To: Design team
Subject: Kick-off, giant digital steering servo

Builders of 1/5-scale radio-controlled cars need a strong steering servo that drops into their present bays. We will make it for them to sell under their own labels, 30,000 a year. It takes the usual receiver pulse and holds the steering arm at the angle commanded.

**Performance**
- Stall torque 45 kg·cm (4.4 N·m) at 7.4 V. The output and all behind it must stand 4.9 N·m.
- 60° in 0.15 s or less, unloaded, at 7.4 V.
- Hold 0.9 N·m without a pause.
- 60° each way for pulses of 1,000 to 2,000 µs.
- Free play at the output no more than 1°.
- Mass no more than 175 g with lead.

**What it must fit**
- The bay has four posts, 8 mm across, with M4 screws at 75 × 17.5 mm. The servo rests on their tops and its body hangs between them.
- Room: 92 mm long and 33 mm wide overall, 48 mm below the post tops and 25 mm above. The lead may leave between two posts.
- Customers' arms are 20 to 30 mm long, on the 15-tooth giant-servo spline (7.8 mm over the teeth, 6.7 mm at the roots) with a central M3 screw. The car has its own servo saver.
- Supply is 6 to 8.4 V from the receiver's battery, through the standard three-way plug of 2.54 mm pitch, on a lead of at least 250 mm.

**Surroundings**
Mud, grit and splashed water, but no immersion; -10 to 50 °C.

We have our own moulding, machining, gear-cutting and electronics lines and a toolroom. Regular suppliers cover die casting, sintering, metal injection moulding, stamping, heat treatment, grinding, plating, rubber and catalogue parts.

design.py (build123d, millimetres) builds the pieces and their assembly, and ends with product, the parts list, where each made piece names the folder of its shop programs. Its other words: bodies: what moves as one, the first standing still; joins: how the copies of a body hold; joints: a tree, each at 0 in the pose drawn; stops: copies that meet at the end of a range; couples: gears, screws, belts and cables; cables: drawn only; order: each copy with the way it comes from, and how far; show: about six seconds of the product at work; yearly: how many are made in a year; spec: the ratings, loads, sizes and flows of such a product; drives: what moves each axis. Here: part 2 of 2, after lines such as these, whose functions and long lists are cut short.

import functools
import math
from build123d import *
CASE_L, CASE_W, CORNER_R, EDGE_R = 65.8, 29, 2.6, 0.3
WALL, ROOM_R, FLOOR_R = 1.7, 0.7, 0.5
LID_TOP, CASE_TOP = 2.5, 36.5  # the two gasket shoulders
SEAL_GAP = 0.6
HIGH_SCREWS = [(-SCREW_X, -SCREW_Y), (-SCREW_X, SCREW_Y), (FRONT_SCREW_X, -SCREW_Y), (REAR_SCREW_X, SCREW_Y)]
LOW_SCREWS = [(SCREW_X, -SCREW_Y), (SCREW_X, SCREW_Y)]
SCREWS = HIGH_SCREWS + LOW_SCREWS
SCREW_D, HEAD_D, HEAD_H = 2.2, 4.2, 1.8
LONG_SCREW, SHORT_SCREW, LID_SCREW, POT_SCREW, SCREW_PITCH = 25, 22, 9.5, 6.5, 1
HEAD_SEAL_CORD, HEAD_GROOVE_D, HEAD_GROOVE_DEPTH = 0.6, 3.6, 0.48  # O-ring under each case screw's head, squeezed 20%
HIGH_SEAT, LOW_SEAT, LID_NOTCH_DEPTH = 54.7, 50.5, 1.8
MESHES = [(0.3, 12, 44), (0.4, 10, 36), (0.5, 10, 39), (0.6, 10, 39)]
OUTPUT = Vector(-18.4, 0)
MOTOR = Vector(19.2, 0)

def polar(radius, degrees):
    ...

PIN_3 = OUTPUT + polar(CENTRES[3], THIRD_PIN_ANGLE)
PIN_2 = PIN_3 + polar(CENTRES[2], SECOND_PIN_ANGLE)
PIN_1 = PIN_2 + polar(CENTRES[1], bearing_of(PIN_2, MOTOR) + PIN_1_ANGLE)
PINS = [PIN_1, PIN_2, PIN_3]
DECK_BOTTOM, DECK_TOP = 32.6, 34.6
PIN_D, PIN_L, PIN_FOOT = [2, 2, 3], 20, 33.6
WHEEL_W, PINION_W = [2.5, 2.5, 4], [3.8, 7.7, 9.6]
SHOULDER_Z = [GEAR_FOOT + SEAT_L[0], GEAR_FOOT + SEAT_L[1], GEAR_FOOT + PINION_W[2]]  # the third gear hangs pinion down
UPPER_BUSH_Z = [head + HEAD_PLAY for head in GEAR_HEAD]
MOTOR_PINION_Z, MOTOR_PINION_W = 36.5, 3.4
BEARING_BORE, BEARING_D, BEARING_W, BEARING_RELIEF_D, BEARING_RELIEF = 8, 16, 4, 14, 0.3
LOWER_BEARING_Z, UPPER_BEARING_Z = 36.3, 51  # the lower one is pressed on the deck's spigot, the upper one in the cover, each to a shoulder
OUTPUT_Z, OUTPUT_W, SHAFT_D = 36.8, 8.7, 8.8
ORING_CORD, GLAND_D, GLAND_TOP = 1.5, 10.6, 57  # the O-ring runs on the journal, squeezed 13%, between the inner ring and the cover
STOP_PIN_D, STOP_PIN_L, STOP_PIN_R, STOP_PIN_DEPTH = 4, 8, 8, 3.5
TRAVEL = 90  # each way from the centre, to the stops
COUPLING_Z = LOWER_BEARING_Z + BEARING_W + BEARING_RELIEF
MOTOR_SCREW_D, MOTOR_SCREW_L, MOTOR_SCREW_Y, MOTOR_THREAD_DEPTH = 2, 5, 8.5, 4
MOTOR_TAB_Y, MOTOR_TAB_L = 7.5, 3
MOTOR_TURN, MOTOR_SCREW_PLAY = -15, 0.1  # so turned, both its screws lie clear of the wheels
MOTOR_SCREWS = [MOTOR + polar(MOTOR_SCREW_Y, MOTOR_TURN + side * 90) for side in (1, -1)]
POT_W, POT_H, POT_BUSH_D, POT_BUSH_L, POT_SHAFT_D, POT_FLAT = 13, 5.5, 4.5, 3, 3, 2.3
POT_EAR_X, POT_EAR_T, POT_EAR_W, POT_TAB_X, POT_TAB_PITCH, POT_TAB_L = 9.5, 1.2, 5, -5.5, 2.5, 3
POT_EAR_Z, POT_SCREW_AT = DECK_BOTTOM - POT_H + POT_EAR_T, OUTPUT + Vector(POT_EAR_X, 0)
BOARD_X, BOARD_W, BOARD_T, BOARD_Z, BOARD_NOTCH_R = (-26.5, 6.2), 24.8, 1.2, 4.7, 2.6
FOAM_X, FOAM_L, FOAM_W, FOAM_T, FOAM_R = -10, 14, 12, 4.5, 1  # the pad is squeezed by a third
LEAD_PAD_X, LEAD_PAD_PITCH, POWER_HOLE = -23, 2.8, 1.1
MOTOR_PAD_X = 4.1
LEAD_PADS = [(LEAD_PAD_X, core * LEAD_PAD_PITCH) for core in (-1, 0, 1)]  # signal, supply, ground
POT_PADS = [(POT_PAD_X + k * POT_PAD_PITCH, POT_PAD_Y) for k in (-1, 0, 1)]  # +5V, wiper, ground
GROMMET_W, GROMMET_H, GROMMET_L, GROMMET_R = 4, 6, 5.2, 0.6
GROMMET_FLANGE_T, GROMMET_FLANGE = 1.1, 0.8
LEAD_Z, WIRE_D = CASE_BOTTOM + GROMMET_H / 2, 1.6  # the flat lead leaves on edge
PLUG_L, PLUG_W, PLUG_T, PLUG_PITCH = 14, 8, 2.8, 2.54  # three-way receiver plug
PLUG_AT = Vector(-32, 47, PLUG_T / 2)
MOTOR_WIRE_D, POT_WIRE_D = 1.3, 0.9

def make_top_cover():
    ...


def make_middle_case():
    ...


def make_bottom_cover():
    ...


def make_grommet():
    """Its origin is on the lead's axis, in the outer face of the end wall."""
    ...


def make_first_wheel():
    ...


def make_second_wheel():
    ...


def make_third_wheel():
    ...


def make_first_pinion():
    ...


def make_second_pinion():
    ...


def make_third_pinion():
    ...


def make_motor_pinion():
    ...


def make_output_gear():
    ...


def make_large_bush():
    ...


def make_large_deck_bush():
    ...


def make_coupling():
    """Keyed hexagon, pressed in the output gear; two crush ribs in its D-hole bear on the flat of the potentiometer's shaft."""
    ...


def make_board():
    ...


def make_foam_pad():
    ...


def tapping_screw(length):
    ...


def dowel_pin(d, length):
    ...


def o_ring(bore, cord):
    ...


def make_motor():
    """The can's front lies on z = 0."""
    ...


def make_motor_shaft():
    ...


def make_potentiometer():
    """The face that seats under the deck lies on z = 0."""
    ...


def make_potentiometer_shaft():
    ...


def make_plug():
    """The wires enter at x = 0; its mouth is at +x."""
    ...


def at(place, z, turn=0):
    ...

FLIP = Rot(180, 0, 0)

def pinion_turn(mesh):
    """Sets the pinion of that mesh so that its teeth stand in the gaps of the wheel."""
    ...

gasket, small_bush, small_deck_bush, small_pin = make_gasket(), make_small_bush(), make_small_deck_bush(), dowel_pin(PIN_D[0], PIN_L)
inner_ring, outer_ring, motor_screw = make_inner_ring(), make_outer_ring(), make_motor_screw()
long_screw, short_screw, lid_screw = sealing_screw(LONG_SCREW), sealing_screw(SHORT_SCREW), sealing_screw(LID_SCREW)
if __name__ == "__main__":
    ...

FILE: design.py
    screw_seal, half_groove = o_ring(SCREW_D, HEAD_SEAL_CORD), HEAD_GROOVE_DEPTH / 2
    seats = ((HIGH_SCREWS, HIGH_SEAT + half_groove), (LOW_SCREWS, LOW_SEAT + half_groove), (SCREWS, LID_NOTCH_DEPTH - half_groove))
    assembly = Compound(children=[
        Location() * make_middle_case(),  # Middle case-1
        Location() * make_top_cover(),  # Top cover-1
        Location() * make_bottom_cover(),  # Bottom cover-1
        *[at((0, 0), z + SEAL_GAP / 2) * gasket for z in (CASE_TOP, LID_TOP)],  # Gasket
        *[at(screw, HIGH_SEAT) * long_screw for screw in HIGH_SCREWS],  # Long cover screw
        *[at(screw, LOW_SEAT) * short_screw for screw in LOW_SCREWS],  # Short cover screw
        *[at(screw, LID_NOTCH_DEPTH) * FLIP * lid_screw for screw in SCREWS],  # Bottom screw
        *[at(screw, z) * screw_seal for screws, z in seats for screw in screws],  # Screw seal
        at(MOTOR, DECK_BOTTOM, MOTOR_TURN) * make_motor(),  # Motor-1
        at(MOTOR, DECK_BOTTOM) * make_motor_shaft(),  # Motor shaft-1
        *[at(screw, DECK_TOP) * motor_screw for screw in MOTOR_SCREWS],  # Motor screw
        at(MOTOR, MOTOR_PINION_Z, pinion_turn(0)) * make_motor_pinion(),  # Motor pinion-1
        *[at(pin, PIN_FOOT) * small_deck_bush for pin in PINS[:2]],  # Small deck bush
        at(PIN_3, PIN_FOOT) * make_large_deck_bush(),  # Large deck bush-1
        *[at(pin, z) * small_bush for pin, z in zip(PINS[:2], UPPER_BUSH_Z)],  # Small bush
        at(PIN_3, UPPER_BUSH_Z[2]) * make_large_bush(),  # Large bush-1
        *[at(pin, PIN_FOOT) * small_pin for pin in PINS[:2]],  # Small gear pin
        at(PIN_3, PIN_FOOT) * dowel_pin(PIN_D[2], PIN_L),  # Large gear pin-1
        at(PIN_1, SHOULDER_Z[0] - WHEEL_W[0]) * make_first_wheel(),  # First wheel-1
        at(PIN_1, SHOULDER_Z[0], pinion_turn(1)) * make_first_pinion(),  # First pinion-1
        at(PIN_2, SHOULDER_Z[1] - WHEEL_W[1]) * make_second_wheel(),  # Second wheel-1
        at(PIN_2, SHOULDER_Z[1], pinion_turn(2)) * make_second_pinion(),  # Second pinion-1
        at(PIN_3, SHOULDER_Z[2]) * make_third_wheel(),  # Third wheel-1
        at(PIN_3, SHOULDER_Z[2], pinion_turn(3)) * FLIP * make_third_pinion(),  # Third pinion-1
        at(OUTPUT, OUTPUT_Z) * make_output_gear(),  # Output gear-1
        at(OUTPUT - Vector(STOP_PIN_R, 0), OUTPUT_Z + OUTPUT_W - STOP_PIN_DEPTH) * dowel_pin(STOP_PIN_D, STOP_PIN_L),  # Stop pin-1
        at(OUTPUT, COUPLING_Z) * make_coupling(),  # Coupling-1
        *[at(OUTPUT, z) * inner_ring for z in (LOWER_BEARING_Z, UPPER_BEARING_Z)],  # Bearing inner ring
        *[at(OUTPUT, z) * outer_ring for z in (LOWER_BEARING_Z, UPPER_BEARING_Z)],  # Bearing outer ring
        at(OUTPUT, (UPPER_BEARING_Z + BEARING_W + GLAND_TOP) / 2) * o_ring(BEARING_BORE, ORING_CORD),  # O-ring-1
        at(OUTPUT, DECK_BOTTOM) * make_potentiometer(),  # Potentiometer-1
        at(OUTPUT, DECK_BOTTOM) * make_potentiometer_shaft(),  # Potentiometer shaft-1
        at(POT_SCREW_AT, DECK_BOTTOM - POT_H) * FLIP * tapping_screw(POT_SCREW),  # Potentiometer screw-1
        at((0, 0), BOARD_Z) * make_board(),  # Control board-1
        at((FOAM_X, 0), (WALL + BOARD_Z - FOAM_T) / 2) * make_foam_pad(),  # Foam pad-1
        at((-CASE_L / 2, 0), LEAD_Z) * make_grommet(),  # Grommet-1
        at(PLUG_AT, PLUG_AT.Z) * make_plug(),  # Plug-1
    ])


# ---------------------------------------------------------------- wiring
BOARD_TOP = BOARD_Z + BOARD_T
LEAD_LOOPS = [
    (-48, 10, 90), (-62, 40, 120), (-76, 72, 100), (-60, 96, 10), (-24, 84, -35), (6, 52, -55), (8, 28, -150), (-20, 24, 170), (-42, 34, 110),
]
LEAD_FAN = 43  # the outer cores part at this angle toward their pads
POT_LOOP, POT_LOOP_Y, POT_LOOP_PITCH = [(-13, 13.5, [1, 0, 0]), (-4, 18, [0, 0, 1]), (-11, 22.5, [-1, 0, 0])], -4.5, 1.4  # x, z, heading


def point(place, z):
    return [*tuple(place)[:2], z]


def lead_wire(core):
    """One core of the flat lead, from its pad to the plug: 1 ground, 0 supply, -1 signal. It leaves on edge and twists flat."""
    west, z = [-1, 0, 0], LEAD_Z + core * WIRE_D
    pad_z = BOARD_Z - WIRE_D / 2 if core < 0 else BOARD_TOP + WIRE_D / 2
    way = [["case", point(LEAD_PADS[core + 1], pad_z), west]]
    way += [["case", [BOARD_X[0], core * LEAD_PAD_PITCH / 2, z if core > 0 else pad_z], point(polar(1, 180 + core * LEAD_FAN), 0.4 * (core > 0))]]  # past the board's edge, the signal core under it
    way += [["case", [x, 0, z], west] for x in (-CASE_L / 2 + WALL + GROMMET_FLANGE_T, -CASE_L / 2 - GROMMET_L)]
    for k, (x, y, heading) in enumerate(LEAD_LOOPS):
        twist = 90 * min(k / 2, 1)
        across = polar(core * WIRE_D, twist)
        height = WIRE_D / 2 + (LEAD_Z - WIRE_D / 2) * (1 - twist / 90) + across.X
        way.append(["case", point(Vector(x, y) + polar(across.Y, heading - 90), height), point(polar(1, heading), 0)])
    return way + [["case", point(PLUG_AT + Vector(1, -core * PLUG_PITCH), PLUG_AT.Z), [1, 0, 0]]]


def motor_wire(side):
    z, tab = BOARD_Z - MOTOR_WIRE_D / 2, MOTOR + Vector(-1.2, side * MOTOR_TAB_Y).rotate(Axis.Z, MOTOR_TURN)
    return [["case", [MOTOR_PAD_X, side * MOTOR_TAB_Y, z], [1, 0, 0]], ["case", point(tab, z - 0.1), point(polar(1, MOTOR_TURN), 0)]]


def pot_wire(k):
    """With a loop of slack, so that the board lifts out on its wires."""
    y, tab_z = POT_LOOP_Y - k * POT_LOOP_PITCH, DECK_BOTTOM - POT_H - POT_TAB_L
    loop = [["case", [x, y, z], heading] for x, z, heading in POT_LOOP]
    return [["case", point(POT_PADS[k + 1], BOARD_TOP), [0, 0, 1]], *loop, ["case", [OUTPUT.X + POT_TAB_X, -k * POT_TAB_PITCH, tab_z + 0.5], [-1, 0, 0]]]


def copies(name, *numbers):
    return [f"{name}-{n}" for n in numbers]


def hinge(name, body, place, **more):
    return {"name": name, "type": "hinge", "on": "case", "moves": body, "at": point(place, DECK_TOP), "axis": [0, 0, 1], **more}


def made(folder, material, finish, **more):
    return {"folder": folder, "material": material, "finish": finish, **more}


def case_screw(length, grams):
    return {
        "bought": f"self-sealing pan-head screw for plastics {SCREW_D} x {length}, cross recess, grooved for an O-ring", "material": "steel", "finish": "blackened steel", "grams": grams,
        "threads": [{"male": True, "d": SCREW_D, "pitch": -SCREW_PITCH, "from": [0, 0, 0], "to": [0, 0, -length]}],
    }


def dowel(d, length, grams):
    return {"bought": f"hardened dowel pin {d} m6 x {length}, steel, ISO 8734", "material": "hardened steel, 60 HRC", "finish": "ground steel", "grams": grams}


def screwed_in(screws, first_seal, side, travel):
    """Each screw takes its O-ring over the tip, and is then driven in from that side (1 above, -1 below)."""
    steps = []
    for k, screw in enumerate(screws, first_seal):
        steps.append({"group": f"screw {k}", "steps": [{"put": [screw]}, {"put": [f"Screw seal-{k}"], "from": [0, 0, -side], "travel": LONG_SCREW + 2}]})
        steps.append({"put": [f"@screw {k}"], "from": [0, 0, side], "travel": travel})
    return steps


CASE_RESIN, GEAR_STEEL, TEMPERED_STEEL = "PA6-GF30", "case-hardening steel 16MnCr5", "alloy steel 42CrMo4"
MOTOR_UNIT = "small brushed DC motor 260 with neodymium magnets and knurled shaft, 7.4 V 16 W, 15500 rpm, stall 0.040 N m at 9 A"
POT_UNIT = "servo potentiometer 13 mm, 5k linear, 220 deg, D shaft 3"
BEARING_UNIT = "deep-groove ball bearing 618/8, open, 8 x 16 x 4, static rating 710 N"
PINS_IN_BUSHES = [("Small gear pin-1", "Small deck bush-1"), ("Small gear pin-2", "Small deck bush-2"), ("Large gear pin-1", "Large deck bush-1")]
COVER_BUSHES = [*copies("Small bush", 1, 2), "Large bush-1"]
ABOVE, BELOW = {"from": [0, 0, 1]}, {"from": [0, 0, -1]}

product = {
    "name": "Giant digital servo, 45 kg cm",
    "yearly": 30000,
    "pieces": {
        "Top cover": made("top_cover", CASE_RESIN, "#1d1d20 plastic"),
        "Middle case": made("middle_case", CASE_RESIN, "#1d1d20 plastic"),
        "Bottom cover": made("bottom_cover", CASE_RESIN, "#1d1d20 plastic"),
        "Gasket": made("gasket", "silicone", "#d8501c rubber"),
        "Grommet": made("grommet", "rubber NBR", "black rubber"),
        "Foam pad": made("foam_pad", "foam", "dark grey foam"),
        "Output gear": made("output_gear", GEAR_STEEL, "nickel"),
        "Third pinion": made("third_pinion", GEAR_STEEL, "steel"),
        "Third wheel": made("third_wheel", GEAR_STEEL, "steel"),
        "Second pinion": made("second_pinion", GEAR_STEEL, "steel"),
        "Second wheel": made("second_wheel", GEAR_STEEL, "steel"),
        "First pinion": made("first_pinion", GEAR_STEEL, "steel"),
        "First wheel": made("first_wheel", TEMPERED_STEEL, "steel"),
        "Motor pinion": made("motor_pinion", TEMPERED_STEEL, "steel"),
        "Small bush": made("small_bush", "brass C360", "brass"),
        "Large bush": made("large_bush", "brass C360", "brass"),
        "Small deck bush": made("small_deck_bush", "brass C360", "brass"),
        "Large deck bush": made("large_deck_bush", "brass C360", "brass"),
        "Coupling": made("coupling", "acetal (POM)", "white plastic"),
        "Control board": made("control_board", "FR4", "green"),
        "Long cover screw": case_screw(LONG_SCREW, 0.7),
        "Short cover screw": case_screw(SHORT_SCREW, 0.6),
        "Bottom screw": case_screw(LID_SCREW, 0.35),
        "Screw seal": {"bought": f"ORING {SCREW_D}x{HEAD_SEAL_CORD}", "material": "rubber NBR", "finish": "black rubber"},
        "Potentiometer screw": {"bought": f"TAPPING {SCREW_D}x{POT_SCREW}"},
        "Motor screw": {"bought": f"ISO7045 M{MOTOR_SCREW_D}x{MOTOR_SCREW_L}"},
        "O-ring": {"bought": f"ORING {BEARING_BORE}x{ORING_CORD}", "material": "rubber NBR", "finish": "black rubber"},
        "Small gear pin": dowel(PIN_D[0], PIN_L, 0.5),
        "Large gear pin": dowel(PIN_D[2], PIN_L, 1.1),
        "Stop pin": dowel(STOP_PIN_D, STOP_PIN_L, 0.8),
        "Bearing inner ring": {"bought": BEARING_UNIT, "material": "bearing steel 100Cr6", "finish": "ground steel", "grams": 1.1},
        "Bearing outer ring": {"bought": BEARING_UNIT, "material": "bearing steel 100Cr6", "finish": "ground steel", "grams": 2},
        "Motor": {"bought": MOTOR_UNIT, "material": "steel", "finish": "zinc steel", "grams": 38, "threads": [
            {"male": False, "d": MOTOR_SCREW_D, "pitch": 0.4, "from": [0, side * MOTOR_SCREW_Y, 0], "to": [0, side * MOTOR_SCREW_Y, -MOTOR_THREAD_DEPTH]} for side in (1, -1)]},
        "Motor shaft": {"bought": MOTOR_UNIT, "material": "steel", "finish": "steel", "grams": 0.3},
        "Potentiometer": {"bought": POT_UNIT, "material": "PBT-GF30", "finish": "black plastic", "grams": 1.8},
        "Potentiometer shaft": {"bought": POT_UNIT, "material": "brass", "finish": "nickel", "grams": 0.8},
        "Plug": {"bought": "servo plug, 3-way socket, 2.54 mm pitch, with crimped contacts", "material": "PA6", "finish": "black plastic", "grams": 0.5},
    },
    "bodies": {
        "case": ["Middle case-1"],
        "output": ["Output gear-1", "Stop pin-1", "Coupling-1", "Potentiometer shaft-1", "Bearing outer ring-1", "Bearing inner ring-2"],
        "third gear": ["Third pinion-1", "Third wheel-1"],
        "second gear": ["Second pinion-1", "Second wheel-1"],
        "first gear": ["First pinion-1", "First wheel-1"],
        "rotor": ["Motor shaft-1", "Motor pinion-1"],
    },
    "joins": [
        *[[f"{stage} pinion-1", f"{stage} wheel-1", "press"] for stage in ("First", "Second", "Third")],
        ["Motor pinion-1", "Motor shaft-1", "press"],
        *[[part, "Output gear-1", "press"] for part in ("Stop pin-1", "Coupling-1")],
        ["Coupling-1", "Potentiometer shaft-1", "press"],
        *[[pin, deck_bush, "press"] for pin, deck_bush in PINS_IN_BUSHES],
        *[[deck_bush, "Middle case-1", "press"] for _, deck_bush in PINS_IN_BUSHES],
        *[[part, "Middle case-1", "press"] for part in ("Bearing inner ring-1", "Motor-1")],
        *[[part, "Top cover-1", "press"] for part in (*COVER_BUSHES, "Bearing outer ring-2")],
        *[[screw, "Motor-1", "glue"] for screw in copies("Motor screw", 1, 2)],  # threadlocker
        ["Foam pad-1", "Bottom cover-1", "glue"],
    ],
    "joints": [  # the output's range is that between its stops; the usual pulses command 60 degrees each way
        hinge("output", "output", OUTPUT, range=[-TRAVEL, TRAVEL]),
        hinge("third gear", "third gear", PIN_3),
        hinge("second gear", "second gear", PIN_2),
        hinge("first gear", "first gear", PIN_1),
        hinge("rotor", "rotor", MOTOR),
    ],
    "stops": [{"joint": "output", "at": end, "between": ["Stop pin-1", "Top cover-1"]} for end in (-TRAVEL, TRAVEL)],
    "couples": [
        {"follows": follows, "drive": drive, "ratio": -wheel_teeth / pinion_teeth, "between": pair}
        for (_, pinion_teeth, wheel_teeth), follows, drive, pair in zip(
            MESHES[::-1],
            ("third gear", "second gear", "first gear", "rotor"),
            ("output", "third gear", "second gear", "first gear"),
            (["Third pinion-1", "Output gear-1"], ["Second pinion-1", "Third wheel-1"], ["First pinion-1", "Second wheel-1"], ["Motor pinion-1", "First wheel-1"]),
        )
    ],
    # At 7.4 V the motor's 0.82 ohm and 0.1 ohm of lead, plug, fuse, shunt and bridge pass 8 A: 0.0355 N m x 200.8 x 0.72 (greased) = 5.1 N m at stall,
    # and 4.2 N m at 6 V. It is sold by that stall torque, as 45 kg cm (4.4 N m), which it holds for a second or two.
    # "rated" is what it gives without a pause: 2 A, 4.4 W in the warm winding. 15500 rpm / 200.8 = 77 rpm, 0.13 s for 60 degrees.
    "drives": [{"joint": "output", "by": ["Motor-1", "Motor shaft-1"], "rated": 1.1, "peak": 4.9, "speed": 460, "brake": False}],
    # Rail VBAT: 6 to 8.4 V from the receiver's battery, 2 A steadily and 8.5 A in peaks, by the red and black cores of the lead to J1,
    # then through resettable fuse F1 (holds 2.6 A, under the plug's 3 A) and shunt R5.
    # Rail +5V: from regulator U2, 10 mA, for controller U1, current amplifier U5 and the potentiometer.
    # Motor: bridge Q1 to Q4 (35 A transistors) with gate drivers U3 and U4, by two wires from M1. It has no brake; the bridge shorts it inside the dead band.
    # Current: from R5 through U5 to U1, which cuts each pulse at 8.5 A, sums the winding's heat, and falls back to 2 A when that is hot.
    # Potentiometer: by three wires from RV1, through a filter to U1's converter; R6 pulls a lost wiper out of range, and U1 then opens the bridge.
    # Command pulse: by the white core to U1's comparator and timer. U1 keeps every command 10 degrees short of the stops.
    # There is no stop button: cutting the receiver's supply stops the drive. Cells and their protection are the vehicle's.
    # The lead is one flat cable, drawn as its three cores
    "cables": [
        *[{"d": WIRE_D, "finish": f"{colour} plastic", "through": lead_wire(core)} for core, colour in ((1, "black"), (0, "red"), (-1, "white"))],
        *[{"d": MOTOR_WIRE_D, "finish": f"{colour} plastic", "through": motor_wire(side)} for side, colour in ((1, "orange"), (-1, "brown"))],
        *[{"d": POT_WIRE_D, "finish": f"{colour} plastic", "through": pot_wire(k)} for k, colour in ((-1, "red"), (0, "yellow"), (1, "green"))],
    ],
    "order": [
        {"put": ["Middle case-1"]},
        *[step for pin, deck_bush in PINS_IN_BUSHES for step in (  # a hollow punch presses each bush home with its pin
            {"group": pin, "steps": [{"put": [deck_bush]}, {"put": [pin], **ABOVE, "travel": 5}]}, {"put": [f"@{pin}"], **ABOVE, "travel": 10})],
        {"put": ["Bearing inner ring-1", "Bearing outer ring-1"], **ABOVE, "travel": 20},  # pressed by its inner ring
        {"group": "motor", "steps": [{"put": ["Motor-1", "Motor shaft-1"]}, {"put": ["Motor pinion-1"], **ABOVE, "travel": 8}]},
        {"put": ["@motor"], **BELOW, "travel": 42},
        {"put": copies("Motor screw", 1, 2), **ABOVE, "travel": 12},
        {"put": ["Potentiometer-1", "Potentiometer shaft-1"], **BELOW, "travel": 46},
        {"put": ["Potentiometer screw-1"], **BELOW, "travel": 36},
        {"group": "first gear", "steps": [{"put": ["First wheel-1"]}, {"put": ["First pinion-1"], **ABOVE, "travel": 8}]},
        {"put": ["@first gear"], **ABOVE, "travel": 22},
        {"group": "second gear", "steps": [{"put": ["Second wheel-1"]}, {"put": ["Second pinion-1"], **ABOVE, "travel": 10}]},
        {"put": ["@second gear"], **ABOVE, "travel": 22},
        {"group": "output", "steps": [{"put": ["Output gear-1"]}, {"put": ["Stop pin-1"], **ABOVE, "travel": 26}, {"put": ["Coupling-1"], **BELOW, "travel": 12}]},
        {"put": ["@output"], **ABOVE, "travel": 22},  # with the potentiometer set to half its resistance, and the stop pin toward the end wall
        {"group": "third gear", "steps": [{"put": ["Third pinion-1"]}, {"put": ["Third wheel-1"], **ABOVE, "travel": 8}]},
        {"put": ["@third gear"], **ABOVE, "travel": 32},
        {"put": ["Gasket-1"], **ABOVE, "travel": 32},  # meshes, pins, bearings and O-ring take lithium grease with MoS2; it is not drawn
        {"group": "top cover", "steps": [
            {"put": ["Top cover-1"]}, {"put": COVER_BUSHES, **BELOW, "travel": 22}, {"put": ["O-ring-1"], **BELOW, "travel": 22},
            {"put": ["Bearing inner ring-2", "Bearing outer ring-2"], **BELOW, "travel": 22}]},  # pressed by its outer ring
        {"put": ["@top cover"], **ABOVE, "travel": 32},
        *screwed_in([*copies("Long cover screw", 1, 2, 3, 4), *copies("Short cover screw", 1, 2)], 1, 1, 38),
        # The lead, with its plug crimped on, is threaded through the grommet and soldered before the board goes in
        {"put": ["Control board-1"], **BELOW, "travel": 20},
        {"put": ["Grommet-1"], **BELOW, "travel": 14},
        {"put": ["Plug-1"], **ABOVE, "travel": 10},
        {"group": "bottom cover", "steps": [{"put": ["Bottom cover-1"]}, {"put": ["Gasket-2"], **ABOVE, "travel": 6}, {"put": ["Foam pad-1"], **ABOVE, "travel": 8}]},
        {"put": ["@bottom cover"], **BELOW, "travel": 12},
        *screwed_in(copies("Bottom screw", 1, 2, 3, 4, 5, 6), 7, -1, 16),
    ],
    "show": [
        {"move": {"output": 60}, "seconds": 1},
        {"move": {"output": -60}, "seconds": 1.5},
        {"move": {"output": 20}, "seconds": 1},
        {"move": {"output": 45}, "seconds": 1},
        {"move": {"output": 0}, "seconds": 1.5},
    ],
    "spec": {"grams": 146, "volts": 7.4, "mates": [["Output gear-1", "M3"]], "loads": [{"joint": "output", "newton_metres": 4.9}]},
}
